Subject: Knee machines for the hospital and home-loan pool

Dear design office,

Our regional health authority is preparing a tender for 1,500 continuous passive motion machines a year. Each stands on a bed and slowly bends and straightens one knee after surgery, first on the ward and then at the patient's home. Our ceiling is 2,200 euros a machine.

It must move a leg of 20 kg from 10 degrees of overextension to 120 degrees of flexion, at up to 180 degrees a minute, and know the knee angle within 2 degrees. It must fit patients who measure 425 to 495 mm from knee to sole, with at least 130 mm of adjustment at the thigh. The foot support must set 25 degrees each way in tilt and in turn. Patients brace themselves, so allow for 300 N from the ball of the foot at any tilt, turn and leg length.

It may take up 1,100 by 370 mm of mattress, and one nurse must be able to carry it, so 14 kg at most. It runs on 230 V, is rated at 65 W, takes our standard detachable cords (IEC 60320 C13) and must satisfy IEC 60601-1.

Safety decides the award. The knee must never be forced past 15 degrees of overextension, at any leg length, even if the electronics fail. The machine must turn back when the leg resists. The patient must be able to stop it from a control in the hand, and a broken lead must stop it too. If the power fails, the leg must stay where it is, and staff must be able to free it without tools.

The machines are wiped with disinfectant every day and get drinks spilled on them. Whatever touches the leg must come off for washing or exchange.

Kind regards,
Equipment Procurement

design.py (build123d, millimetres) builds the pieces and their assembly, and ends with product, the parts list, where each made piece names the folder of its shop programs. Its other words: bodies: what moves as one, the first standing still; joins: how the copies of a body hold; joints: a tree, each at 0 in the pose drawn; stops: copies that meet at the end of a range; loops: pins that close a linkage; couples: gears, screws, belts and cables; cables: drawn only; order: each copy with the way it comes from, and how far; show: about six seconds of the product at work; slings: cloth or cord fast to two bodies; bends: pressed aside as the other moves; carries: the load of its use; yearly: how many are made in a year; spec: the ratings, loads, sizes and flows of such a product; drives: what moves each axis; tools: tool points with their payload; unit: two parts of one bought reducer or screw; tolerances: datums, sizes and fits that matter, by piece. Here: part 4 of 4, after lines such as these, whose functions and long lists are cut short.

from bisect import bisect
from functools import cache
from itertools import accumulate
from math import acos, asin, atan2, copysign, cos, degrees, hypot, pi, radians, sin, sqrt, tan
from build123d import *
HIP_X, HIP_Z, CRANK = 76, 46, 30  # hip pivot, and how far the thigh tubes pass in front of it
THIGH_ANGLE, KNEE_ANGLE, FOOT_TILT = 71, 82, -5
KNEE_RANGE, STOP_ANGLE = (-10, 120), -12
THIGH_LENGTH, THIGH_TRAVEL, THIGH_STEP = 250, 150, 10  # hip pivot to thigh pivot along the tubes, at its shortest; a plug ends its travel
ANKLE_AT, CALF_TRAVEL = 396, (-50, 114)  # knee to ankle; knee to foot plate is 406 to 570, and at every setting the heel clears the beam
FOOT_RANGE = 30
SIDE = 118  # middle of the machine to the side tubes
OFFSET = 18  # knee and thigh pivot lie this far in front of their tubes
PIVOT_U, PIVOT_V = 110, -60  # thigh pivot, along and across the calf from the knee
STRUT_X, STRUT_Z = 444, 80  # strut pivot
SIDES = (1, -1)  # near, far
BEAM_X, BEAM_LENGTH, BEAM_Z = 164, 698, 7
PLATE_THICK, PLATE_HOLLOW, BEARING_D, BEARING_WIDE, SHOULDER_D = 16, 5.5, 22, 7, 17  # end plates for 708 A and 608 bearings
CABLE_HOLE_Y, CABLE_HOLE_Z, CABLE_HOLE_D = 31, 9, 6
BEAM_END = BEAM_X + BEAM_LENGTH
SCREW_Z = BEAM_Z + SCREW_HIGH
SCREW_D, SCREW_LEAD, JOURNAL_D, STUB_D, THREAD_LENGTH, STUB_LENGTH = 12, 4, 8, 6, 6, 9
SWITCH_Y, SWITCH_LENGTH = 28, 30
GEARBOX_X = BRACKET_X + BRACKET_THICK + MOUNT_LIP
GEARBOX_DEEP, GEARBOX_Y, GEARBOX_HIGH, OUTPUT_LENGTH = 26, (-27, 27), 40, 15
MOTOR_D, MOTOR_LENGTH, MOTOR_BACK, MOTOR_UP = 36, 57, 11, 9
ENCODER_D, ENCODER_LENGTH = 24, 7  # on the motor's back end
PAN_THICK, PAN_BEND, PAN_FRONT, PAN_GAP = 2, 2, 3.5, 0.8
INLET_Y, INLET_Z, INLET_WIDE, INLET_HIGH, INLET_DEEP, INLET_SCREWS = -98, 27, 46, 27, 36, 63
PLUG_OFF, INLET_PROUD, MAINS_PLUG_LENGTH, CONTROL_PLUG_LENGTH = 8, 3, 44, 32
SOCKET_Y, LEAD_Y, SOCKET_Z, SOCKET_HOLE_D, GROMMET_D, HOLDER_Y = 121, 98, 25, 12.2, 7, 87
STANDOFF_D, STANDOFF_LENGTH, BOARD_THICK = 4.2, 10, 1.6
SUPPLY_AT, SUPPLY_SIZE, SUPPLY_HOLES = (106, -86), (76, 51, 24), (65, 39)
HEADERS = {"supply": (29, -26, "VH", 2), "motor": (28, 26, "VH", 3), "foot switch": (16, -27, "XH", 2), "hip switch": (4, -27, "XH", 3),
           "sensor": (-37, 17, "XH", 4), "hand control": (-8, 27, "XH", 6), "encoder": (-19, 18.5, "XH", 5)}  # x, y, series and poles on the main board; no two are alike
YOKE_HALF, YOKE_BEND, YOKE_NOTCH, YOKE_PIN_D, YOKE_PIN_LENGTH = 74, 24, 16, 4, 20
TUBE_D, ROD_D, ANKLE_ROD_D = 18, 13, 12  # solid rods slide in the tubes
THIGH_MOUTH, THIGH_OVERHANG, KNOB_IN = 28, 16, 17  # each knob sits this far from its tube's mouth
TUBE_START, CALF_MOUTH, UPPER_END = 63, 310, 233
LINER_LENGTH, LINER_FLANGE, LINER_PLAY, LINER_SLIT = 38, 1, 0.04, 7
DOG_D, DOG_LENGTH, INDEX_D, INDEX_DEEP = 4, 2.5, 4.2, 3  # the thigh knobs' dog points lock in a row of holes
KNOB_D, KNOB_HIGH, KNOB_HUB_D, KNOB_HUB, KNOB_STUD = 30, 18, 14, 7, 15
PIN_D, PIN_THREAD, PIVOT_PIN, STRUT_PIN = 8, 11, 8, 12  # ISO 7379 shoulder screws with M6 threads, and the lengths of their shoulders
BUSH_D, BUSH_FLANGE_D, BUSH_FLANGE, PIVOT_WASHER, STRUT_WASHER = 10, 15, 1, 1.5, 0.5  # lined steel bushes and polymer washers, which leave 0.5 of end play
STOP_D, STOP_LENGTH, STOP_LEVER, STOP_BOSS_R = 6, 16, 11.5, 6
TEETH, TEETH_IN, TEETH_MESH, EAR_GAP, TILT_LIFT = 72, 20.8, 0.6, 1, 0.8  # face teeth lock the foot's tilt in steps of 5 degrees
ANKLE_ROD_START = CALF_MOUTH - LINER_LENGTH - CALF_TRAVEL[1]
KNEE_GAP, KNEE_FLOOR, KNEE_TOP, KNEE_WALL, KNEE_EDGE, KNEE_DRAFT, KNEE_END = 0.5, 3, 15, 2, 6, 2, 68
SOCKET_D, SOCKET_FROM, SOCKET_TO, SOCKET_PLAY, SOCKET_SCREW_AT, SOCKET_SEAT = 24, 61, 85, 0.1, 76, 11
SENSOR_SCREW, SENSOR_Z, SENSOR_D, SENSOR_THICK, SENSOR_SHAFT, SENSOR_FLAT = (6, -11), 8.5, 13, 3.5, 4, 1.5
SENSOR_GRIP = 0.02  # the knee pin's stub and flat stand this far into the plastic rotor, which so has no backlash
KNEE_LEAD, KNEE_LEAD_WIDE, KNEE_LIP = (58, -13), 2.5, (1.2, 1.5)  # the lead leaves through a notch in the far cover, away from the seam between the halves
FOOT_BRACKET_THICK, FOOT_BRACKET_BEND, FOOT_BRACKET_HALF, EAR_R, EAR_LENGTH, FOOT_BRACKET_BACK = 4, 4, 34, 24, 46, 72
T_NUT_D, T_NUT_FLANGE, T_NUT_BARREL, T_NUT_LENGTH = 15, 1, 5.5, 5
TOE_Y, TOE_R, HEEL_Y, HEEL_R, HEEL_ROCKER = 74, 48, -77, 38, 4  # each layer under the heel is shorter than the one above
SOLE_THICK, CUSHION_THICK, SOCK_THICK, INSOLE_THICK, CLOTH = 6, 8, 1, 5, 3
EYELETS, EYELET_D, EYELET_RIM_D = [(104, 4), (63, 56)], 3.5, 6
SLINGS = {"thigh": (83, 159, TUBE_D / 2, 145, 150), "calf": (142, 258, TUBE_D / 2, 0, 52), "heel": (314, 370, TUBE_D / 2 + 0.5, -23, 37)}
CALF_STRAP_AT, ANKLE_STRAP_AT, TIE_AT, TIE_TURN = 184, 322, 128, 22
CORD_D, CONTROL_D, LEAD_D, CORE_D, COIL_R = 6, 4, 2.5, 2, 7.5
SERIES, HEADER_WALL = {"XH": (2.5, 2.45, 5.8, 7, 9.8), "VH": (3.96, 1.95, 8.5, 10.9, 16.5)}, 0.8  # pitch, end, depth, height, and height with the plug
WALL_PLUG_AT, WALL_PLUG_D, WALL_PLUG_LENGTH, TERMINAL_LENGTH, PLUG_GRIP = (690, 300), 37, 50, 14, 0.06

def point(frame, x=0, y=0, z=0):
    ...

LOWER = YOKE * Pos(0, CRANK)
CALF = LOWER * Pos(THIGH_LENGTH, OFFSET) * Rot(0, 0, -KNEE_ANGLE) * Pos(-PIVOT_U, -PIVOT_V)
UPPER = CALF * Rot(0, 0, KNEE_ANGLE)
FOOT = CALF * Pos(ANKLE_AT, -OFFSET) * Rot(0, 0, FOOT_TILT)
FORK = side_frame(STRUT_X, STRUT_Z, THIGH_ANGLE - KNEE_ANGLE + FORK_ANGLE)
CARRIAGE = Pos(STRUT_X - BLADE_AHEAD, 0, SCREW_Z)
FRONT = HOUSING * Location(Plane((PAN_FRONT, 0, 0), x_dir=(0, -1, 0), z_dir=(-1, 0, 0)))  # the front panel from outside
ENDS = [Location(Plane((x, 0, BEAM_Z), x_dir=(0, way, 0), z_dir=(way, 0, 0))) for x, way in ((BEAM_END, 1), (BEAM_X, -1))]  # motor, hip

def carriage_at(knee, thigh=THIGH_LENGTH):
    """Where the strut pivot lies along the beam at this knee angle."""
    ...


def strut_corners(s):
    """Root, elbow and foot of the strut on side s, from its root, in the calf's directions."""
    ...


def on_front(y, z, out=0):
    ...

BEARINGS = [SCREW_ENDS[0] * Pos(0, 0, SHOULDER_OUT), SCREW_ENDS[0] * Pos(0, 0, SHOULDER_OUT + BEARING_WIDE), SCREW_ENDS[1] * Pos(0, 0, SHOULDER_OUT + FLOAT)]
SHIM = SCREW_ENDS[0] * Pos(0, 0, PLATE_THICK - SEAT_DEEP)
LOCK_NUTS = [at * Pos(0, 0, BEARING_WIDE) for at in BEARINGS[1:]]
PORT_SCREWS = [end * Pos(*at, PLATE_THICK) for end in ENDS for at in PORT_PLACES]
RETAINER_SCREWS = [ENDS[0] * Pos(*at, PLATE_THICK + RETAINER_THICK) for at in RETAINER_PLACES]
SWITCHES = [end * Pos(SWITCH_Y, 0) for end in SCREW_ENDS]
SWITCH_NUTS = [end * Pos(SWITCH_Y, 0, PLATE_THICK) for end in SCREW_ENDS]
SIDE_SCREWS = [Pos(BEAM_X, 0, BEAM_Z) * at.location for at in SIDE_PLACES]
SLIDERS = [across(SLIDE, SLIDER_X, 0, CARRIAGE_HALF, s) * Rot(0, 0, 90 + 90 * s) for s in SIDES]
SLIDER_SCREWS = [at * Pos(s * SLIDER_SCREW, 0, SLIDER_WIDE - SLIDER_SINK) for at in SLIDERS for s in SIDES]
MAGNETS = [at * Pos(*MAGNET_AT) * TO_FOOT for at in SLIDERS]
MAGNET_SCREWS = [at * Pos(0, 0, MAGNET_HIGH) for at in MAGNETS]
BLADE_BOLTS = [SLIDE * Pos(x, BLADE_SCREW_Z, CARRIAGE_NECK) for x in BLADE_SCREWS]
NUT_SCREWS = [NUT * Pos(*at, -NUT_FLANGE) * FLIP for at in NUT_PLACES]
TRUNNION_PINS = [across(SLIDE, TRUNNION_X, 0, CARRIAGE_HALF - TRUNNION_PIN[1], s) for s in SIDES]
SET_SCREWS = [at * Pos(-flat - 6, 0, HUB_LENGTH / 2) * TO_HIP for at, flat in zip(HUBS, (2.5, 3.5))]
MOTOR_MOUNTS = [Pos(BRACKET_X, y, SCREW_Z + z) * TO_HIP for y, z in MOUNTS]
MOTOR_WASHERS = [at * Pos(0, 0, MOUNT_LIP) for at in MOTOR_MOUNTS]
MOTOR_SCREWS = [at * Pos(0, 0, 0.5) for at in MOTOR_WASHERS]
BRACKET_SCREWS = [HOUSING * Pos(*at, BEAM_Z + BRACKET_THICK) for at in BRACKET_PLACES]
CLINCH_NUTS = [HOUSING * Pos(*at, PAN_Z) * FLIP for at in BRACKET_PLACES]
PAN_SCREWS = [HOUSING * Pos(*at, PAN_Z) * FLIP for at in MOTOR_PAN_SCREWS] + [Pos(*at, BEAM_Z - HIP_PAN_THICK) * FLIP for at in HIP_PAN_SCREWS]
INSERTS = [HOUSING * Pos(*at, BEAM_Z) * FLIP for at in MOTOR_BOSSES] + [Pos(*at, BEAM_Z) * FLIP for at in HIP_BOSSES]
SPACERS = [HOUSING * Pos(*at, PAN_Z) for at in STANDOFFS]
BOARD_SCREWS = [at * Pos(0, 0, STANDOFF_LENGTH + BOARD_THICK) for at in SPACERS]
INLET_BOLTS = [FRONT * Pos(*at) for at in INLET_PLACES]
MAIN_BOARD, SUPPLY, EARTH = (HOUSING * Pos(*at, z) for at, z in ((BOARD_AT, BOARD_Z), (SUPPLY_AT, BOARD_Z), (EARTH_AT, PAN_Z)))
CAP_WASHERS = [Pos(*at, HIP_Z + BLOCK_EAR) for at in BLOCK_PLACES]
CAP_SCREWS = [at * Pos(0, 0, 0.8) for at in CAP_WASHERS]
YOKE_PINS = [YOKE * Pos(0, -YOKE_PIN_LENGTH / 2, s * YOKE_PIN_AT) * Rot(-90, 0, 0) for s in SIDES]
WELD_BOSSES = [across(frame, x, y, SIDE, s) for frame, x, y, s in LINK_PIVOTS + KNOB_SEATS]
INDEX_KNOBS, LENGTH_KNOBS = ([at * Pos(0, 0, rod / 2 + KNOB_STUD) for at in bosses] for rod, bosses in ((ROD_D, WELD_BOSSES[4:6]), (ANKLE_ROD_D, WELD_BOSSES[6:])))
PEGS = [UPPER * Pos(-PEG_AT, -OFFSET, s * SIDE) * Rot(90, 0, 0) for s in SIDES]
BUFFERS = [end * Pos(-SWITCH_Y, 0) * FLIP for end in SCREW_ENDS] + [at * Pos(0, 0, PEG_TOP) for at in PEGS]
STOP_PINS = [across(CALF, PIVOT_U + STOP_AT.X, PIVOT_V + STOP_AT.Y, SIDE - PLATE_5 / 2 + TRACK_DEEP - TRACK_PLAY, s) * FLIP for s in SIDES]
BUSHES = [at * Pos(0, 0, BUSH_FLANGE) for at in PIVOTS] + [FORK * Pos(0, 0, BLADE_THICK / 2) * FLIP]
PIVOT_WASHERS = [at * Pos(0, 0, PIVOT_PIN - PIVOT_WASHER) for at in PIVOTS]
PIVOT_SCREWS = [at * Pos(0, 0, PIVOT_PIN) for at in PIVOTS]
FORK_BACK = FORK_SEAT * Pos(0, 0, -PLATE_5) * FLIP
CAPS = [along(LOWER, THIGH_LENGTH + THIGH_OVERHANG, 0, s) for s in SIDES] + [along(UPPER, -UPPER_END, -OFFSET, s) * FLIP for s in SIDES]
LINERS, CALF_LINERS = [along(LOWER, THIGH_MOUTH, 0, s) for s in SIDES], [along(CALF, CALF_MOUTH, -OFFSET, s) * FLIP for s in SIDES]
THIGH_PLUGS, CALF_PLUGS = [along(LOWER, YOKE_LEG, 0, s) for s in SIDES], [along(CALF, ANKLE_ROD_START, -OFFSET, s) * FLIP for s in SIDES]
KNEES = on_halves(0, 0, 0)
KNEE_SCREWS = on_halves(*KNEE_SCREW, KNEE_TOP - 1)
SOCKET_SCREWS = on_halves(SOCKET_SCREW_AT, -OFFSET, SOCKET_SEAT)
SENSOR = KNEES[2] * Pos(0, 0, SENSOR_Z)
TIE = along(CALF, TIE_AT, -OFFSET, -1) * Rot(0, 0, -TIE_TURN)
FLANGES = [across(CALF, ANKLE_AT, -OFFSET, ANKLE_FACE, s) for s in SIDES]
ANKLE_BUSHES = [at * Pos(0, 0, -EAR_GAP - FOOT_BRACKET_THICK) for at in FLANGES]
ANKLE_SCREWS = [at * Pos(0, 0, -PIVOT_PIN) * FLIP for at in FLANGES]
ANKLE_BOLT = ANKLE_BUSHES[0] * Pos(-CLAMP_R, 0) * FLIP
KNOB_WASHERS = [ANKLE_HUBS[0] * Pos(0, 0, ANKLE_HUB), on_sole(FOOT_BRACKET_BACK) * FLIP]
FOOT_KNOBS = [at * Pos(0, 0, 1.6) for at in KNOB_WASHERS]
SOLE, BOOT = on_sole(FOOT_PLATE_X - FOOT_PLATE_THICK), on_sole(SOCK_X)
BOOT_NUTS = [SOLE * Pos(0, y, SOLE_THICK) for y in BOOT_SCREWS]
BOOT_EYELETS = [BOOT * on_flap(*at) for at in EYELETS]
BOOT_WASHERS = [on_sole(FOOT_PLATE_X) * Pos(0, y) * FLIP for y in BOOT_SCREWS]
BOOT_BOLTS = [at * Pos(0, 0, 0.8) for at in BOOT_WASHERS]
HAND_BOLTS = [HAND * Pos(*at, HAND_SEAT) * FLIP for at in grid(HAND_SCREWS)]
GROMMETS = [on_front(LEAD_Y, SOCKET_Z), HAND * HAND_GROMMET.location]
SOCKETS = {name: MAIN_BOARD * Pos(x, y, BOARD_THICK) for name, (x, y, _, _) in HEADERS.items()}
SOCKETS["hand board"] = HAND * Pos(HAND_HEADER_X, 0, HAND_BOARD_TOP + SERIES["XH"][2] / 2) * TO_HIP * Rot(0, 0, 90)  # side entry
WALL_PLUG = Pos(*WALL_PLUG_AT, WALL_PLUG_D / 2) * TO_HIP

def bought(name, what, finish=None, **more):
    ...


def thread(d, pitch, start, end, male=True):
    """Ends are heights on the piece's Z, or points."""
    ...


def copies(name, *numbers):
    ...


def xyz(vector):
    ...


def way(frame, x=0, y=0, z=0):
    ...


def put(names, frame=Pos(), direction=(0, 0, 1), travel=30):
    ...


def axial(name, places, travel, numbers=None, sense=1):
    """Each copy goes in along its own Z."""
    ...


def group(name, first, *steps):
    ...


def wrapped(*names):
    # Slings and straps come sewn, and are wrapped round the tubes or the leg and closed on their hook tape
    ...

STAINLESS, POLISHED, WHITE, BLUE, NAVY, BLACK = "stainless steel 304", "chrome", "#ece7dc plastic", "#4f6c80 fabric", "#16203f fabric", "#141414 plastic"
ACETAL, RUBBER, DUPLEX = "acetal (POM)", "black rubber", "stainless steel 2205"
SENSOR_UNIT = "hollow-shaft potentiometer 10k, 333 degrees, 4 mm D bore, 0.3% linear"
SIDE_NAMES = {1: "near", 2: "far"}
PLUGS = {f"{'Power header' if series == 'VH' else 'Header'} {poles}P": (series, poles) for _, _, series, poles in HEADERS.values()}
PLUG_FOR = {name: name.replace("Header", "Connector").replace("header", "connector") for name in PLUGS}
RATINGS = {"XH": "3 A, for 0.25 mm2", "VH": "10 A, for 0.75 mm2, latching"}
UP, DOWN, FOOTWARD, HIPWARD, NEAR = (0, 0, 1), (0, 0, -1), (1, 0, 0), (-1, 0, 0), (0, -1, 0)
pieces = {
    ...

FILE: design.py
    **bought("Motor bushing", "anti-vibration grommet M3 with steel sleeve", RUBBER, material="rubber", grams=1),
    **bought("End switch", "reed proximity switch M8 x 30, normally closed, opens at 8 mm, 30 V 0.25 A", BLACK, material="brass", grams=12, threads=[thread(8, 1, 0, SWITCH_LENGTH)]),
    **bought("Magnet", "NdFeB ring magnet 10 x 3, countersunk for M3", "nickel", material="steel", grams=1.5),
    **bought("Buffer", "rubber buffer 10 x 6 with M4 stud", RUBBER, material="rubber", grams=2, threads=[thread(4, 0.7, 0, -6)]),
    **bought("Power supply", "medical power supply 100-240 V to 24 V 2.7 A, overload limit 150% at most, open frame 3 x 2 inch", "#b9a66a plastic", material="FR4", grams=110),
    **bought("Earth terminal", "ring terminal M4", "brass", material="brass"),
    **bought("Mains inlet", "IEC 60320 C14 inlet 250 V with two-pole switch and two 5 x 20 fuses T1A", BLACK, material="PA6", grams=45,
             threads=[thread(3, 0.5, (s * INLET_SCREWS / 2, 0, -PAN_THICK), (s * INLET_SCREWS / 2, 0, -PAN_THICK - 4), False) for s in SIDES]),
    **bought("Mains plug", "mains cord 3 x 0.75 with IEC 60320 C13 plug", BLACK, material="PVC", grams=30),
    **bought("Control socket", "round panel socket, 6 poles, keyed", "nickel", material="brass", grams=10, threads=[thread(12, 1.5, 0, -14)]),
    **bought("Control plug", "round plug, 6 poles, keyed", BLACK, material="PVC", grams=10),
    **bought("Lead grommet", "strain relief grommet for 2.5 mm cable", RUBBER, material="rubber", grams=0.4),
    **bought("Hand grommet", "strain relief grommet for 4 mm cable", RUBBER, material="rubber", grams=0.4),
    **bought("Wall plug", "mains plug CEE 7/7, moulded on its cord", BLACK, material="PVC", grams=45),
    **{k: v for name, (series, poles) in PLUGS.items() for piece, part in ((name, "header"), (PLUG_FOR[name], "plug")) for k, v in bought(
        piece, f"JST {series} {part}, {poles} poles, {RATINGS[series]}", "white plastic", material="PA6").items()},
    **bought("Pivot bush", "flanged steel bush 8 x 10 x 6 with PTFE lining, 250 MPa at rest", "steel", material="steel", grams=2),
    **bought("Ankle bush", "flanged polymer bush 8 x 10 x 5", "grey plastic", material="acetal (POM)", grams=0.3),
    **bought("Knee bush", "flanged polymer bush 6 x 8 x 6", "grey plastic", material="acetal (POM)", grams=0.3),
    **{k: v for name, thick in (("Thrust washer", STRUT_WASHER), ("Pivot washer", PIVOT_WASHER)) for k, v in bought(
        name, f"polymer thrust washer 8 x 15 x {thick}", "grey plastic", material="acetal (POM)").items()},
    **{k: v for name, length in (("Ankle screw", PIVOT_PIN), ("Pivot screw", PIVOT_PIN), ("Strut screw", STRUT_PIN)) for k, v in bought(
        name, f"socket shoulder screw 8 x {length}, M6 x {PIN_THREAD}", "stainless steel", material="stainless steel", threads=[thread(6, 1, -length, -length - PIN_THREAD)]).items()},
    **{k: v for name, length in (("Ankle bolt", 50), ("Foot bolt", 25)) for k, v in bought(
        name, f"carriage bolt DIN 603 M6 x {length}", "stainless steel", material="stainless steel", threads=[thread(6, 1, 18 - length, -length)]).items()},
    **bought("Stop pin", f"hardened dowel pin ISO 8734 {STOP_D} m6 x {STOP_LENGTH}, stainless", "stainless steel", material="stainless steel 420"),
    **bought("Yoke pin", f"slotted spring pin ISO 8752 {YOKE_PIN_D} x {YOKE_PIN_LENGTH}, stainless", "stainless steel", material="stainless steel"),
    **bought("Neck washer", "washer with square hole DIN 440 V M6", "stainless steel", material="stainless steel"),
    **bought("Boot screw", "knurled thumb screw DIN 464 M4 x 16", "stainless steel", material="stainless steel", threads=[thread(4, 0.7, 0, -16)]),
    **bought("Boot eyelet", f"eyelet {EYELET_D} x {CLOTH}", "nickel", material="brass"),
    **bought("Boot nut", "T-nut M4 x 6 with prongs, flange 15", "stainless steel", material="stainless steel", threads=[thread(4, 0.7, T_NUT_FLANGE, -T_NUT_LENGTH, False)]),
    **bought("Index knob", "star knob 30 with stud M6 x 15 and dog point 4 x 2.5", BLACK, material="PA6", grams=12, threads=[thread(6, 1, 0, -KNOB_STUD)]),
    **bought("Length knob", "star knob 30 with cup-point stud M6 x 15", BLACK, material="PA6", grams=12, threads=[thread(6, 1, 0, -KNOB_STUD)]),
    **bought("Foot knob", "star knob 30 with M6 insert", BLACK, material="PA6", grams=10, threads=[thread(6, 1, 0, KNOB_HIGH - 3, False)]),
    **bought("Knee sensor", SENSOR_UNIT, BLACK, material="PA6", grams=2),
    **bought("Knee sensor rotor", SENSOR_UNIT, "white plastic", material="PA6", grams=0.3),
    **bought("Cable tie", "cable tie 4 x 100 with cable eye", BLACK, material="PA6", grams=0.5),
    **bought("Display", "LCD module 2 x 16 characters 5 V", "#8c9a84 plastic", material="glass", grams=14),
}

BOOT_PIECES = ("Boot cushion", "Boot sock", "Insole", "Toe guard", "Heel counter", "Boot upper", "Boot flap", "Hook patch", "Toe strap", "Instep strap")
INNER_RINGS = [*copies("Thrust bearing inner ring", 1, 2), "Bearing inner ring-1"]
bodies = {
    "base": copies("Beam"),
    "screw": ["Ball screw-1", *INNER_RINGS, *copies("Lock nut", 1, 2), "Screw hub-1", "Coupling spider-1", "Motor hub-1", *copies("Set screw", 1, 2), "Gearmotor shaft-1"],
    "carriage": ["Carriage-1", "Ball nut-1", "Trunnion-1", *copies("Trunnion pin", 1, 2), "Blade-1", "Pivot bush-7", *copies("Nut screw", 1, 2, 3, 4), *copies("Blade screw", 1, 2),
                 *copies("Slider", 1, 2), *copies("Slider screw", 1, 2, 3, 4), *copies("Magnet", 1, 2), *copies("Magnet screw", 1, 2)],
    "yoke": ["Yoke-1", *copies("Yoke pin", 1, 2), *copies("Thigh plug", 1, 2)],
    "calf": ["Near strut-1", "Far strut-1", "Barrel-1", "Fork lug-1", "Tapped fork lug-1", "Strut screw-1", "Thrust washer-1", "Strut nut-1", "Calf lug-1", "Far calf lug-1",
             "Near knee body-1", "Far knee body-1", "Near knee cover-1", "Far knee cover-1", "Knee sensor-1", "Sensor screw-1", "Cable tie-1", "Calf sling-1", "Calf strap-1", "Calf strap hooks-1",
             *[c for name in ("Calf tube", "Calf liner", "Stop pin", "Length knob", "Knee bush", "Calf binding", "Calf hook tape") for c in copies(name, 1, 2)],
             *copies("Weld boss", 7, 8), *copies("Pivot screw", 5, 6), *copies("Pivot washer", 5, 6),
             *copies("Knee screw", 1, 3), *copies("Socket screw", 1, 3)],
    "tilt bolt": ["Ankle bolt-1"],
    "tilt knob": ["Foot knob-1"],
    "foot bracket": ["Foot bracket-1", *copies("Ankle bush", 1, 2)],
    "foot": ["Foot plate-1", "Foot bolt-1", "Neck washer-1", "Friction washer-1", "Washer-2", "Foot knob-2", "Boot sole-1", *[f"{name}-1" for name in BOOT_PIECES],
             *[c for name in ("Boot screw", "Boot washer", "Boot nut", "Boot eyelet") for c in copies(name, 1, 2)]],
}
joins = [
    *[[inner, "Ball screw-1", "press"] for inner in INNER_RINGS],
    *[[f"Trunnion pin-{n}", "Carriage-1", "press"] for n in (1, 2)],
    *[[f"Standoff-{n}", "Motor pan-1", "press"] for n in range(1, 9)], ["Earth stud-1", "Motor pan-1", "press"],
    *[[f"Clinch nut-{n}", "Motor pan-1", "press"] for n in (1, 2)],
    *[[f"Insert-{n}", "Motor cover-1" if n < 5 else "Hip cover-1", "press"] for n in range(1, 9)],  # set hot
    *[[f"{end} foot-{n}", f"{end} pan-1", "glue"] for end in ("Motor", "Hip") for n in range(1, 5)],
    ["Mains plug-1", "Mains inlet-1", "press"], ["Control plug-1", "Control socket-1", "press"],  # plugged in, and held by their contacts
    ["Pivot bush-7", "Blade-1", "press"], ["Knee sensor rotor-1", "Knee pin-2", "press"], ["Cable tie-1", "Calf tube-2", "tie"],
    *[[f"Boot nut-{n}", "Boot sole-1", "press"] for n in (1, 2)],  # their prongs bite into the rubber
    ["Boot cushion-1", "Boot sole-1", "glue"], ["Boot sock-1", "Boot cushion-1", "glue"], ["Insole-1", "Boot sock-1", "glue"], ["Toe guard-1", "Insole-1", "glue"],
    *[[f"{name}-1", "Boot sock-1", "sew"] for name in ("Boot upper", "Boot flap", "Heel counter")],  # their margins turn in under the sock
    ["Toe strap-1", "Boot upper-1", "sew"], ["Instep strap-1", "Boot upper-1", "sew"], ["Hook patch-1", "Boot flap-1", "sew"],
    *[[f"Boot eyelet-{n}", "Boot flap-1", "crimp"] for n in (1, 2)],
    *[[f"{name} {tape}-{n}", f"{name} sling-1", "sew"] for name in ("Thigh", "Calf", "Heel") for tape in ("binding", "hook tape") for n in (1, 2)],
    ["Calf strap-1", "Calf sling-1", "sew"], ["Ankle strap-1", "Heel sling-1", "sew"], *[[f"{name} strap hooks-1", f"{name} strap-1", "sew"] for name in ("Calf", "Ankle")],
    *[[f"{name}-1", "Main board-1", "solder"] for name in PLUGS], ["Header 6P-2", "Hand board-1", "solder"],
    *[[f"{PLUG_FOR[name]}-1", f"{name}-1", "press"] for name in PLUGS], ["Connector 6P-2", "Header 6P-2", "press"],  # plugged in and latched
    ["Display-1", "Hand board-1", "solder"],  # by its row of pins
    ["Lens-1", "Hand top-1", "glue"],
]
AT_STOP = round(carriage_at(STOP_ANGLE) - STRUT_X, 2)
joints = [
    {"name": "carriage", "type": "slide", "on": "base", "moves": "carriage", "at": xyz(point(CARRIAGE)), "axis": FOOTWARD,
     "range": [round(carriage_at(KNEE_RANGE[1]) - STRUT_X, 1), AT_STOP], "after": {"near thigh length": 0}},  # on the shortest thigh; on the longest the stop lies 150 further toward the foot
    {"name": "screw", "type": "hinge", "on": "base", "moves": "screw", "at": [BEAM_END, 0, SCREW_Z], "axis": FOOTWARD},
    {"name": "hip", "type": "hinge", "on": "base", "moves": "yoke", "at": [HIP_X, 0, HIP_Z], "axis": NEAR},
]
loops = [{"between": ["calf", "carriage"], "at": [STRUT_X, 0, STRUT_Z], "axis": NEAR}]
UNLOCKED, SLACK = DOG_LENGTH * 360, 360  # turns that free the thigh knobs' dog points, and the tilt's teeth
THIGH_KNOB_OFF, TILT_KNOB_OFF = 13 * 360, 9 * 360
thigh_steps, calf_steps, knee_steps, ankle_steps = [], [], [], []
for n, s in zip((1, 2), SIDES):
    side, knee, outward = SIDE_NAMES[n], f"{SIDE_NAMES[n].title()} knee", (0, 0, s)
    strut_name, upper_boss, lower_boss = f"{side.title()} strut-1", 2 * n - 1, 2 * n
    lug, fork, flange = ("Calf lug-1", "Fork lug-1", "Ankle flange-1") if s > 0 else ("Far calf lug-1", "Tapped fork lug-1", "Far ankle flange-1")
    tongue_name = "Tongue-1" if s > 0 else "Far tongue-1"
    bodies[f"{side} thigh"] = [f"Thigh tube-{n}", tongue_name, f"Tube cap-{n}", f"Liner-{n}", f"Pivot bush-{4 + n}", f"Pivot screw-{lower_boss}", f"Pivot washer-{lower_boss}",
                               *copies("Weld boss", lower_boss, 4 + n)]
    bodies[f"{side} thigh knob"] = [f"Index knob-{n}"]
    bodies[f"{side} upper thigh"] = [f"Upper tube-{n}", f"{knee} body-2", f"{knee} cover-2", f"Knee pin-{n}", f"Knee clip-{n}", f"Knee screw-{2 * n}", f"Socket screw-{2 * n}",
                                     f"Tube cap-{2 + n}", f"Stop peg-{n}", f"Buffer-{2 + n}", f"Weld boss-{upper_boss}", f"Pivot screw-{upper_boss}", f"Pivot washer-{upper_boss}"]
    bodies[f"{side} link"] = [f"Link-{n}", *copies("Pivot bush", upper_boss, lower_boss)]
    bodies[f"{side} ankle"] = [f"Ankle rod-{n}", f"Ankle hub-{n}", flange, f"Ankle screw-{n}", f"Calf plug-{n}"]
    welds = {f"Thigh tube-{n}": [tongue_name, *copies("Weld boss", lower_boss, 4 + n)],
             f"Upper tube-{n}": [f"Tube cap-{2 + n}", f"Stop peg-{n}", f"Weld boss-{upper_boss}"],
             f"Calf tube-{n}": [lug, f"Weld boss-{6 + n}", strut_name],
             "Barrel-1": [strut_name, fork], f"Ankle hub-{n}": [f"Ankle rod-{n}", flange]}
    joins += [[fitting, tube, "weld"] for tube, fittings in welds.items() for fitting in fittings]  # TIG, in jigs
    joins += [[a, b, "press"] for a, b in [
        (f"Yoke pin-{n}", "Yoke-1"), (f"Pivot bush-{upper_boss}", f"Link-{n}"), (f"Pivot bush-{lower_boss}", f"Link-{n}"), (f"Pivot bush-{4 + n}", tongue_name),
        (f"Ankle bush-{n}", "Foot bracket-1"), (f"Knee pin-{n}", f"{knee} body-2"), (f"Knee bush-{n}", f"{knee} body-1"), (f"Stop pin-{n}", lug)]]
    joins += [[f"Liner-{n}", f"Thigh tube-{n}", "snap"], [f"Calf liner-{n}", f"Calf tube-{n}", "snap"], [f"Tube cap-{n}", f"Thigh tube-{n}", "glue"]]
    joints += [
        {"name": f"{side} thigh length", "type": "slide", "on": "yoke", "moves": f"{side} thigh", "at": xyz(point(LOWER, THIGH_MOUTH, 0, s * SIDE)), "axis": way(LOWER, 1),
         "holds_by": [f"Index knob-{n}", "Yoke-1"], **({"range": [0, THIGH_TRAVEL], "after": {f"{name} thigh knob": UNLOCKED for name in SIDE_NAMES.values()}} if s > 0 else {})},
        {"name": f"{side} thigh knob", "type": "screw", "on": f"{side} thigh", "moves": f"{side} thigh knob", "at": xyz(point(INDEX_KNOBS[n - 1])), "axis": way(INDEX_KNOBS[n - 1], z=1),
         "pitch": 1, "range": [0, THIGH_KNOB_OFF], "comes_out": True},
        *([{"name": "thigh pivot", "type": "hinge", "on": "near thigh", "moves": "calf", "at": xyz(point(CALF, PIVOT_U, PIVOT_V, SIDE)), "axis": NEAR}] if s > 0 else []),
        {"name": f"{side} knee", "type": "hinge", "on": "calf", "moves": f"{side} upper thigh", "at": xyz(point(CALF, 0, 0, s * SIDE)), "axis": NEAR},
        {"name": f"{side} link", "type": "hinge", "on": f"{side} upper thigh", "moves": f"{side} link", "at": xyz(point(BUSHES[upper_boss - 1])), "axis": NEAR},
        {"name": f"{side} calf length", "type": "slide", "on": "calf", "moves": f"{side} ankle", "at": xyz(point(CALF, CALF_MOUTH, -OFFSET, s * SIDE)), "axis": way(CALF, 1),
         "holds_by": [f"Length knob-{n}", f"Ankle rod-{n}"], **({"range": list(CALF_TRAVEL)} if s > 0 else {})},
    ]
    loops.append({"between": [f"{side} link", f"{side} thigh"], "at": xyz(point(BUSHES[lower_boss - 1])), "axis": NEAR})
    thigh_steps += [
        group(f"{side} thigh", f"Thigh tube-{n}", put(tongue_name, LOWER, (0, 1, 0)), *axial("Weld boss", WELD_BOSSES, 10, [lower_boss, 4 + n]),
              *axial("Pivot bush", BUSHES, 10, [4 + n], -1), *axial("Liner", LINERS, LINER_LENGTH + 10, [n], -1)),
        put(f"@{side} thigh", LOWER, FOOTWARD, THIGH_LENGTH), *axial("Thigh plug", THIGH_PLUGS, 80, [n]), *axial("Tube cap", CAPS, 10, [n]), *axial("Index knob", INDEX_KNOBS, 25, [n])]
    calf_steps += [put(fork, FORK, HIPWARD), put(strut_name, CALF, (strut_corners(s)[1] - strut_corners(s)[2]).normalized()),
                   put(f"Calf tube-{n}", CALF, (0, 1, 0)), put(lug, CALF, (0, 0, -s)),
                   *axial("Weld boss", WELD_BOSSES, 10, [6 + n]), *axial("Calf liner", CALF_LINERS, LINER_LENGTH + 10, [n], -1)]
    ankle_steps += [
        group(f"{side} ankle", f"Ankle rod-{n}", put(f"Ankle hub-{n}", CALF, FOOTWARD), put(flange, FLANGES[n - 1], DOWN)),
        put(f"@{side} ankle", CALF, FOOTWARD, 200), *axial("Calf plug", CALF_PLUGS, ANKLE_ROD_START, [n]), *axial("Length knob", LENGTH_KNOBS, 20, [n])]
    knee_steps += [
        *axial("Pivot washer", PIVOT_WASHERS, 15, [4 + n]), *axial("Pivot screw", PIVOT_SCREWS, 25, [4 + n]), *axial("Stop pin", STOP_PINS, 25, [n]),
        group(f"{side} calf half", f"{knee} body-1", put(f"Knee bush-{n}", KNEES[2 * n - 2], DOWN, 15)),
        put(f"@{side} calf half", CALF, HIPWARD), *axial("Socket screw", SOCKET_SCREWS, 15, [2 * n - 1]),
        group(f"{side} thigh half", f"Upper tube-{n}", *axial("Tube cap", CAPS, 10, [2 + n]), *axial("Stop peg", PEGS, 10, [n]), *axial("Weld boss", WELD_BOSSES, 10, [upper_boss]),
              *axial("Buffer", BUFFERS, 10, [2 + n]), put(f"{knee} body-2", UPPER, FOOTWARD), *axial("Socket screw", SOCKET_SCREWS, 15, [2 * n]),
              put(f"Knee pin-{n}", KNEES[2 * n - 1], UP, 30), put(f"{knee} cover-2", KNEES[2 * n - 1]), *axial("Knee screw", KNEE_SCREWS, 15, [2 * n])),
        put(f"@{side} thigh half", KNEES[2 * n - 1], UP, 40), put(f"Knee clip-{n}", KNEES[2 * n - 2], HIPWARD, 20),
        *([put(["Knee sensor-1", "Knee sensor rotor-1"], SENSOR, UP, 15), put("Sensor screw-1", SENSOR, UP, 15)] if s < 0 else []),
        put(f"{knee} cover-1", KNEES[2 * n - 2]), *axial("Knee screw", KNEE_SCREWS, 15, [2 * n - 1]),
        group(f"{side} link", f"Link-{n}", *axial("Pivot bush", BUSHES, 10, [upper_boss, lower_boss], -1)), put(f"@{side} link", CALF, outward),
        *axial("Pivot washer", PIVOT_WASHERS, 15, [upper_boss, lower_boss]), *axial("Pivot screw", PIVOT_SCREWS, 25, [upper_boss, lower_boss])]
bodies["near thigh"] += ["Thigh sling-1", *copies("Thigh binding", 1, 2), *copies("Thigh hook tape", 1, 2)]
bodies["near ankle"] += ["Washer-1", "Heel sling-1", "Ankle strap-1", "Ankle strap hooks-1", *copies("Heel binding", 1, 2), *copies("Heel hook tape", 1, 2)]
bodies["far upper thigh"].append("Knee sensor rotor-1")
joints += [
    {"name": "tilt lift", "type": "slide", "on": "near ankle", "moves": "tilt bolt", "at": xyz(point(ANKLE_BOLT)), "axis": way(ANKLE_BOLT, z=1),
     "range": [0, TILT_LIFT], "after": {"tilt knob": SLACK}, "holds_by": ["Foot knob-1", "Washer-1"]},
    {"name": "tilt knob", "type": "screw", "on": "tilt bolt", "moves": "tilt knob", "at": xyz(point(FOOT_KNOBS[0])), "axis": NEAR, "pitch": 1, "range": [0, TILT_KNOB_OFF], "comes_out": True},
    {"name": "foot tilt", "type": "hinge", "on": "tilt bolt", "moves": "foot bracket", "at": xyz(point(FLANGES[0])), "axis": NEAR,
     "range": [-FOOT_RANGE - FOOT_TILT, FOOT_RANGE - FOOT_TILT], "after": {"tilt knob": SLACK, "tilt lift": TILT_LIFT}, "holds_by": ["Foot bracket-1", "Ankle flange-1"]},
    {"name": "foot turn", "type": "hinge", "on": "foot bracket", "moves": "foot", "at": xyz(point(FOOT, FOOT_BRACKET_BACK)), "axis": way(FOOT, 1),
     "range": [-FOOT_RANGE, FOOT_RANGE], "holds_by": ["Friction washer-1", "Foot bracket-1"]},
]
loops += [{"between": ["far thigh", "calf"], "at": xyz(point(CALF, PIVOT_U, PIVOT_V, -SIDE)), "axis": NEAR},
          {"between": ["far ankle", "foot bracket"], "at": xyz(point(FLANGES[1])), "axis": NEAR}]
stops = [{"joint": "carriage", "at": AT_STOP, "between": ["Stop pin-1", "Tongue-1"]},
         {"joint": "near thigh length", "at": 0, "between": ["Thigh plug-1", "Tube cap-1"]},
         {"joint": "near thigh length", "at": THIGH_TRAVEL, "between": ["Thigh plug-1", "Liner-1"]},
         {"joint": "near calf length", "at": CALF_TRAVEL[0], "between": ["Calf plug-1", "Socket screw-1"]},
         {"joint": "near calf length", "at": CALF_TRAVEL[1], "between": ["Calf plug-1", "Calf liner-1"]},
         *[{"joint": "foot tilt", "at": s * FOOT_RANGE - FOOT_TILT, "between": ["Foot bracket-1", "Ankle bolt-1"]} for s in SIDES]]

# Threadlocker goes on the lock nuts, set screws, shoulder screws and guide plugs, and on every screw of the carriage, the motor, the hip bearings and the sockets.
order = [
    {"put": ["Beam-1"]}, *axial("Side screw", SIDE_SCREWS, 10),
    group("slide", "Carriage-1", put("Blade-1"), *axial("Blade screw", BLADE_BOLTS, 30), *axial("Pivot bush", BUSHES, 10, [7], -1),
          put("Trunnion-1", direction=HIPWARD), *axial("Trunnion pin", TRUNNION_PINS, 20),
          *axial("Slider", SLIDERS, 15), *axial("Slider screw", SLIDER_SCREWS, 25), *axial("Magnet", MAGNETS, 8), *axial("Magnet screw", MAGNET_SCREWS, 15),
          put(["Ball screw-1", "Ball nut-1"], direction=HIPWARD, travel=BEAM_LENGTH), *axial("Nut screw", NUT_SCREWS, 20)),
    put("@slide", direction=FOOTWARD, travel=BEAM_LENGTH + 50),
    put("Slot seal-1", direction=FOOTWARD, travel=BEAM_LENGTH + 10), put("Slot seal-2", direction=FOOTWARD, travel=BEAM_LENGTH + 10),
    *[step for n in (1, 2) for step in (
        group(f"end {n}", f"End plate-{n}", *axial("Buffer", BUFFERS, 10, [n]), *axial("End switch", SWITCHES, 25, [n]), *axial("Switch nut", SWITCH_NUTS, 15, [n])),
        put(f"@end {n}", ENDS[n - 1], UP, 45))],
    *axial("Port screw", PORT_SCREWS, 35), put("Bearing shim-1", SHIM, UP, 35),
    *[put([inner.replace("inner", "outer"), inner], at, UP, 35) for inner, at in zip(INNER_RINGS, BEARINGS)],
    put("Bearing retainer-1", ENDS[0]), *axial("Retainer screw", RETAINER_SCREWS, 15), *axial("Lock nut", LOCK_NUTS, 20),
    group("motor pan", "Motor pan-1", *axial("Standoff", SPACERS, 15, sense=-1), *axial("Clinch nut", CLINCH_NUTS, 10), put("Earth stud-1", direction=DOWN, travel=15), put(copies("Motor foot", 1, 2, 3, 4), direction=DOWN),
          {"put": ["Mains inlet-1"], "path": [[12, 0, 0], [0, 0, 70]]}, *axial("Inlet screw", INLET_BOLTS, 10), put("Control socket-1", FRONT), put("Socket nut-1", FRONT, DOWN, 15),
          put("Lead grommet-1", FRONT, UP, 10), put("Cable holder-1", FRONT, DOWN, 15), put("Panel screw-1", FRONT, UP, 10), put("Earth terminal-1"), put("Earth nut-1")),
    put("@motor pan", direction=FOOTWARD, travel=130), *axial("Pan screw", PAN_SCREWS, 15, range(1, 5)),
    put(["Screw hub-1", "Coupling spider-1", "Motor hub-1"], direction=FOOTWARD, travel=80), *axial("Set screw", SET_SCREWS, 15, [1]),
    group("motor", "Motor bracket-1", *axial("Motor bushing", MOTOR_MOUNTS, 10), put(["Gearmotor-1", "Gearmotor shaft-1"], direction=FOOTWARD),
          *axial("Motor washer", MOTOR_WASHERS, 10), *axial("Motor screw", MOTOR_SCREWS, 20)),
    put("@motor", direction=FOOTWARD, travel=80), *axial("Bracket screw", BRACKET_SCREWS, 60), *axial("Set screw", SET_SCREWS, 15, [2]),
    group("main board", "Main board-1", put([f"{name}-1" for name in PLUGS])), put("@main board", travel=60), put("Power supply-1", travel=60),
    *axial("Board screw", BOARD_SCREWS, 30), put([f"{PLUG_FOR[name]}-1" for name in PLUGS]),
    group("hip pan", "Hip pan-1", put(copies("Hip foot", 1, 2, 3, 4), direction=DOWN)), put("@hip pan", direction=DOWN), *axial("Pan screw", PAN_SCREWS, 15, range(9, 13)),
    put(copies("Hip bearing", 1, 2)),
    group("yoke", "Yoke-1", *axial("Yoke pin", YOKE_PINS, 25)),
    put("@yoke"), put(copies("Hip bearing cap", 1, 2)), *axial("Cap washer", CAP_WASHERS, 15), *axial("Cap screw", CAP_SCREWS, 60),
    group("hip cover", "Hip cover-1", *axial("Insert", INSERTS, 15, range(5, 9))),
    {"put": ["@hip cover"], "path": [[0, 0, 70], [150, 0, 0], [0, 0, 250]]}, *axial("Pan screw", PAN_SCREWS, 15, range(13, 17)),
    *thigh_steps,
    group("calf frame", "Barrel-1", *calf_steps), put("@calf frame", travel=60),
    put("Thrust washer-1", direction=FOOTWARD, travel=40), put("Strut screw-1", FORK, UP, 35), put("Strut nut-1", FORK_BACK, UP, 15),
    *ankle_steps, *knee_steps, {"put": ["Cable tie-1"], "in_place": "tied"},
    group("foot bracket", "Foot bracket-1", *axial("Ankle bush", ANKLE_BUSHES, 10, sense=-1)),
    {"put": ["@foot bracket"], "path": [way(ANKLE_BOLT, z=TILT_LIFT), way(FOOT, 60)]},
    *axial("Ankle screw", ANKLE_SCREWS, 25), put("Ankle bolt-1", ANKLE_BOLT, UP, 55), *axial("Washer", KNOB_WASHERS, 15, [1]), *axial("Foot knob", FOOT_KNOBS, 15, [1]),
    group("boot", "Boot sole-1", *axial("Boot nut", BOOT_NUTS, 10), *[put(f"{name}-1", BOOT, UP, 80) for name in BOOT_PIECES], *axial("Boot eyelet", BOOT_EYELETS, 10)),
    group("foot", "Foot plate-1", put("Neck washer-1", SOLE), put("Foot bolt-1", SOLE), put("Friction washer-1", SOLE, DOWN), put("@boot", SOLE),
          *axial("Boot washer", BOOT_WASHERS, 10), *axial("Boot screw", BOOT_BOLTS, 25)),
    put("@foot", SOLE, UP, 40), *axial("Washer", KNOB_WASHERS, 20, [2]), *axial("Foot knob", FOOT_KNOBS, 20, [2]),
    *[step for name in ("Thigh", "Calf", "Heel") for step in wrapped(f"{name} sling-1", *copies(f"{name} binding", 1, 2), *copies(f"{name} hook tape", 1, 2))],
    *[step for name in ("Calf", "Ankle") for step in wrapped(f"{name} strap-1", f"{name} strap hooks-1")],
    group("hand board", "Hand board-1", put("Display-1"), put("Header 6P-2"), put("Connector 6P-2", SOCKETS["hand board"], UP, 15)),
    group("hand top", "Hand top-1", put("Lens-1", direction=DOWN), put("Keypad-1", direction=DOWN)),
    group("hand control", "Hand base-1", put("@hand board"), put("Hand grommet-1"), put("@hand top"), *axial("Hand screw", HAND_BOLTS, 20)),
    put("@hand control"), put("Control plug-1", FRONT), put("Mains plug-1", FRONT), put("Wall plug-1"),
    # The knee's angle is set against the steel stop, and its two limits are trimmed, on the open board before the housing is closed.
    group("motor cover", "Motor cover-1", *axial("Insert", INSERTS, 15, range(1, 5))), put("@motor cover", travel=80), *axial("Pan screw", PAN_SCREWS, 15, range(5, 9)),
]


def at(frame, place, heading, body="base"):
    """A point of a cable, and its direction there."""
    return [body, xyz(point(frame, *place)), way(frame, *Vector(heading).normalized())]


def via(place, heading):
    return at(Pos(), place, heading)

def into(socket, heading=DOWN):
    return at(SOCKETS[socket], (0, 0, SERIES[HEADERS[socket][2] if socket in HEADERS else "XH"][-1]), heading)


def out_of(socket):
    return into(socket, UP)


def coil(start, end, turns, body="base"):
    """The turns of a coiled lead, which begin and end under its axis."""
    run = Vector(end) - Vector(start)
    frame = Location(Plane(start, x_dir=run.cross(Vector(UP)).cross(run) * -1, z_dir=run))
    lead = run.length / turns
    return [at(frame * Pos(0, 0, lead * k / 4) * Rot(0, 0, 90 * k), (COIL_R, 0, 0), (0, 2 * pi * COIL_R, lead), body) for k in range(4 * turns + 1)]


def cable(d, *through, finish=RUBBER):
    return {"d": d, "finish": finish, "through": list(through)}


INLET_BACK = on_front(INLET_Y, INLET_Z, INLET_PROUD - INLET_DEEP)
SUPPLY_IN, SUPPLY_OUT = (SUPPLY * Pos(s * (4 - SUPPLY_SIZE[0] / 2), 0, BOARD_THICK + 10) for s in SIDES)
CHANNEL_Z, MOTOR_END = BEAM_Z + CABLE_HOLE_Z, Pos(GEARBOX_X + MOTOR_BACK, GEARBOX_Y[1] + MOTOR_LENGTH, SCREW_Z + MOTOR_UP)
FAR_CALF, LEAD_R = CALF * Pos(0, 0, -SIDE), TUBE_D / 2 + LEAD_D

# Rails
#   Mains, 100 to 240 V, 0.6 A: wall plug, cord, inlet with two-pole switch and two T1A fuses, brown and blue cores to the supply.
#     The green and yellow core goes to its own stud on the motor pan; the pan is bare there, and where it is screwed to the beam.
#   24 V, 2.7 A from the supply, to J1 of the main board and its 3 A fuse. 5 V, 0.5 A from the step-down module U1.
# Loads
#   Gearmotor, 2.2 A rated, 2.4 A peak: relay K1, H bridge U2 (DRV8870, 3.6 A), J2, two cores of 0.75 mm2. The worm locks itself, so there is no brake.
#   Knee sensor, 5 V, 0.5 mA: coiled lead to J5, amplifier U4 with offset trimmer, and from there controller U3, comparator U5 and force limit U6.
#   Motor encoder, 5 V, 10 mA: screened lead to J7, and from there the controller. It is the second measure of the knee's place.
#   Hand control, 5 V, 45 mA: six-core lead and panel socket to J6, with a serial line, the stop loop and the start line.
# Stopping
#   The stop key is normally closed. It feeds K1's second contact, which holds Q1 on, in series with the coil and with the controller's Q2.
#     The stop key, a broken lead or a pulled plug drops K1 and takes the 24 V off the bridge; only the start key pulls it in again.
#     The controller reads the loop, and the bridge's supply, so it finds a welded contact.
#   U5 blocks extension at -11 degrees and flexion at 121, each on its own input of the bridge, so the other direction stays free.
#     The steel stops follow at -12 degrees, on every thigh length and without the sensor.
#   U7 watches the sensor's wiper. Any core that opens or shorts takes it out of its window: K1 drops, flexion is blocked, and the force falls to its floor.
#     The leg is then brought down by holding the start key, and the encoder ends that move. Without power the worm holds, and the straps are opened.
#   If sensor and encoder part by 3 degrees, as when the rotor slips, the controller drops K1.
#   The end switches (J3 at the foot, J4 at the hip) guard the ends of the screw. Each breaks its own direction 2 mm before its buffer.
# Force
#   U6 sets the bridge's current limit: 1100 N while it lifts the leg at -10 degrees, falling evenly to 420 N from 50 degrees on, and 420 N whenever it extends.
#   The controller reverses at 245 N above the relaxed leg's load, which it learns from the shunt in each session's first cycle. With a leg of 20 kg on the
#     longest thigh that is 980 N at -10 degrees, 720 at 0, 470 at 26 and 380 at 50: under the limit at every angle.
#     It reads the limit too, and also reverses when the shunt comes within 5% of it, or when the encoder stands still.
cables = [
    cable(CORD_D, at(on_front(INLET_Y - PLUG_OFF, INLET_Z, INLET_PROUD), (0, 0, MAINS_PLUG_LENGTH), UP), via((709, -74, 56), (0, 1, 0.7)), via((734, 0, 73), (0.4, 1, 0.3)),
          via((754, 44, 104), (0.6, 0.8, 1)), via((758, 83, 111), (-0.4, 1, -0.4)), via((738, 120, 82), (-0.3, 1, -0.9)), via((726, 180, 30), (0, 0.8, -0.7)),
          via((732, 255, CORD_D / 2), (0, 1, 0)), at(WALL_PLUG, (0, 0, 0), UP)),
    *[cable(CORE_D, at(INLET_BACK, (s * 5 - PLUG_OFF, 5, 0), DOWN), at(SUPPLY_IN, (-13, -s * 4, 12), FOOTWARD), at(SUPPLY_IN, (0, -s * 4, 0), DOWN), finish=colour)
      for s, colour in zip(SIDES, ("#6b4226 plastic", "#2a5db0 plastic"))],
    cable(CORE_D, at(INLET_BACK, (PLUG_OFF, -7, 0), DOWN), at(EARTH, (0, -TERMINAL_LENGTH, PAN_THICK + 1.8), (0, 1, 0)), finish="#9bb52c plastic"),
    cable(CONTROL_D, at(SUPPLY_OUT, (0, 0, 0), UP), via((908, -56, 54), (-0.3, 1, 0.3)), via((893, 0, 60), (-0.2, 1, 0)), via((887, 38, 54), (-0.1, 1, -0.3)), into("supply")),
    cable(CONTROL_D, at(MOTOR_END, (0, 0, -(MOTOR_D + ENCODER_D) / 4), (0, 1, 0)), via((910, 111, 42), (-1, 0.2, 0.4)), into("motor")),
    cable(LEAD_D, at(MOTOR_END, (-ENCODER_D / 2, ENCODER_LENGTH / 2, 0), HIPWARD), via((865, 96, 44), (-1, 0.3, 0)), into("encoder")),
    cable(LEAD_D, at(SWITCHES[0], (0, 0, SWITCH_LENGTH), UP), via((902, 43, 37), (0, 1, 0.3)), via((885, 58, 40), (-1, 0.3, 0)), into("foot switch")),
    cable(LEAD_D, at(SWITCHES[1], (0, 0, SWITCH_LENGTH), UP), via((112, 0, 25), (0, 1, -0.3)), via((BEAM_X - PLATE_THICK - 6, CABLE_HOLE_Y, CHANNEL_Z), FOOTWARD),
          via((BEAM_X + BEAM_LENGTH / 2, CABLE_HOLE_Y, CHANNEL_Z), FOOTWARD), via((BEAM_END + PLATE_THICK + 2, CABLE_HOLE_Y, CHANNEL_Z), FOOTWARD),
          via((893, 42, 27), (0, 0.6, 1)), via((874, 52, 44), (-1, 0.4, 0)), into("hip switch")),
    cable(LEAD_D, out_of("sensor"), via((814, LEAD_Y, 37), HIPWARD), at(GROMMETS[0], (0, 0, -PAN_THICK - 2), UP), at(GROMMETS[0], (0, 0, 9), UP),
          via((725, 152, 26), (-1, 1, 0)), *coil((665, 192, 30), (580, 196, 42), 18), via((535, 180, 80), (-1, -0.3, 0.8)),
          *coil(point(FAR_CALF, 336, -58, 22), point(FAR_CALF, 280, -32, 22), 7, "calf"),
          *[at(FAR_CALF, (x, -OFFSET - 2, TUBE_D / 2 + 2.5), HIPWARD, "calf") for x in SLINGS["calf"][1::-1]], at(TIE, (-TUBE_D / 2 - 3, 0, 0), DOWN, "calf"),
          *[at(FAR_CALF, (x, -OFFSET - LEAD_R * sin(radians(a)), LEAD_R * cos(radians(a))), (-pitch, -cos(radians(a)), -sin(radians(a))), "calf")
            for x, a, pitch in ((112, -35, 9), (98, 15, 0.5), (93, 100, 0.3), (86, 190, 0.7))],
          at(FAR_CALF, (KNEE_END + 2, KNEE_LEAD[1], -SOCKET_D / 2 - 0.3), HIPWARD, "calf"), at(FAR_CALF, (*KNEE_LEAD, -SOCKET_D / 2 + 0.3), (-1, 0, 0.1), "calf"),
          at(FAR_CALF, (SENSOR_D / 2 + 4.5, -3, -SENSOR_Z - 1.25), HIPWARD, "calf")),
    cable(LEAD_D, out_of("hand control"), via((835, 116, 38), (-1, 0.2, 0)), at(on_front(SOCKET_Y, SOCKET_Z), (0, 0, -14), UP)),
    cable(CONTROL_D, at(on_front(SOCKET_Y, SOCKET_Z, 2), (0, 0, CONTROL_PLUG_LENGTH), UP), via((732, 165, 22), (-0.3, 1, -0.1)), via((745, 225, 6), (1, 0.3, -0.2)), via((840, 190, CONTROL_D / 2), (1, -0.2, 0)),
          via((1000, 60, CONTROL_D / 2), (0, -1, 0)), via((985, -270, CONTROL_D / 2), (-0.3, -1, 0)), at(GROMMETS[1], (0, 0, 9), DOWN), into("hand board")),
]

product = {
    "name": "Continuous passive motion knee machine",
    "yearly": 1500,
    "pieces": pieces,
    "bodies": bodies,
    "joins": joins,
    "joints": joints,
    "loops": loops,
    "stops": stops,
    "couples": [{"follows": "screw", "drive": "carriage", "ratio": -360 / SCREW_LEAD, "between": ["Ball screw-1", "Ball nut-1"], "unit": True}],
    # 0.71 N m on a 4 mm lead at 90% gives 1000 N, and the bridge's 2.4 A gives 1100 N. Leg and frame ask most at -10 degrees on the longest thigh: 550 N, and 190 N
    # for the sliders, at 3.5 mm/s. It runs fastest, 21 mm/s for 180 degrees a minute, at full flexion, where it asks least. The worm holds it without power.
    "drives": [{"joint": "carriage", "by": ["Gearmotor-1", "Gearmotor shaft-1"], "rated": 1000, "peak": 1100, "speed": 21}],
    "tools": [{"on": "Calf sling-1", "at": xyz(point(CALF, CALF_STRAP_AT)), "payload_kg": 20}],
    "bends": [["Slot seal-1", "Blade-1"], ["Slot seal-2", "Blade-1"]],
    "slings": [["Thigh sling-1", "near thigh", "far thigh"], ["Heel sling-1", "near ankle", "far ankle"]],
    "tolerances": {"Knee pin": {"features": [{"at": [SENSOR_FLAT + SENSOR_GRIP, 0, SENSOR_Z + SENSOR_THICK / 2], "place": SENSOR_GRIP}]}},
    "cables": cables,
    "order": order,
    "show": [{"move": {"carriage": round(carriage_at(knee) - STRUT_X), "near thigh length": 0}, "seconds": seconds} for knee, seconds in ((10, 2), (115, 2.5), (KNEE_ANGLE, 1))],
    "carries": [{"on": ["Calf sling-1"], "newtons": 100}, {"on": ["Thigh sling-1"], "newtons": 100}],  # a leg of 20 kg
    "spec": {"grams": 12200, "volts": 230, "watts": 65,
             "loads": [{"joint": "carriage", "newtons": 420},  # the bridge's limit with the knee bent
                       {"on": "Blade-1", "newtons": 1100, "way": FOOTWARD, "at": [STRUT_X, 0, STRUT_Z]},  # its limit with the knee straight
                       {"on": "Boot sole-1", "newtons": 300, "way": way(FOOT, 1), "at": xyz(point(SOLE, 0, TOE_Y))}]},  # on the ball of the foot
}
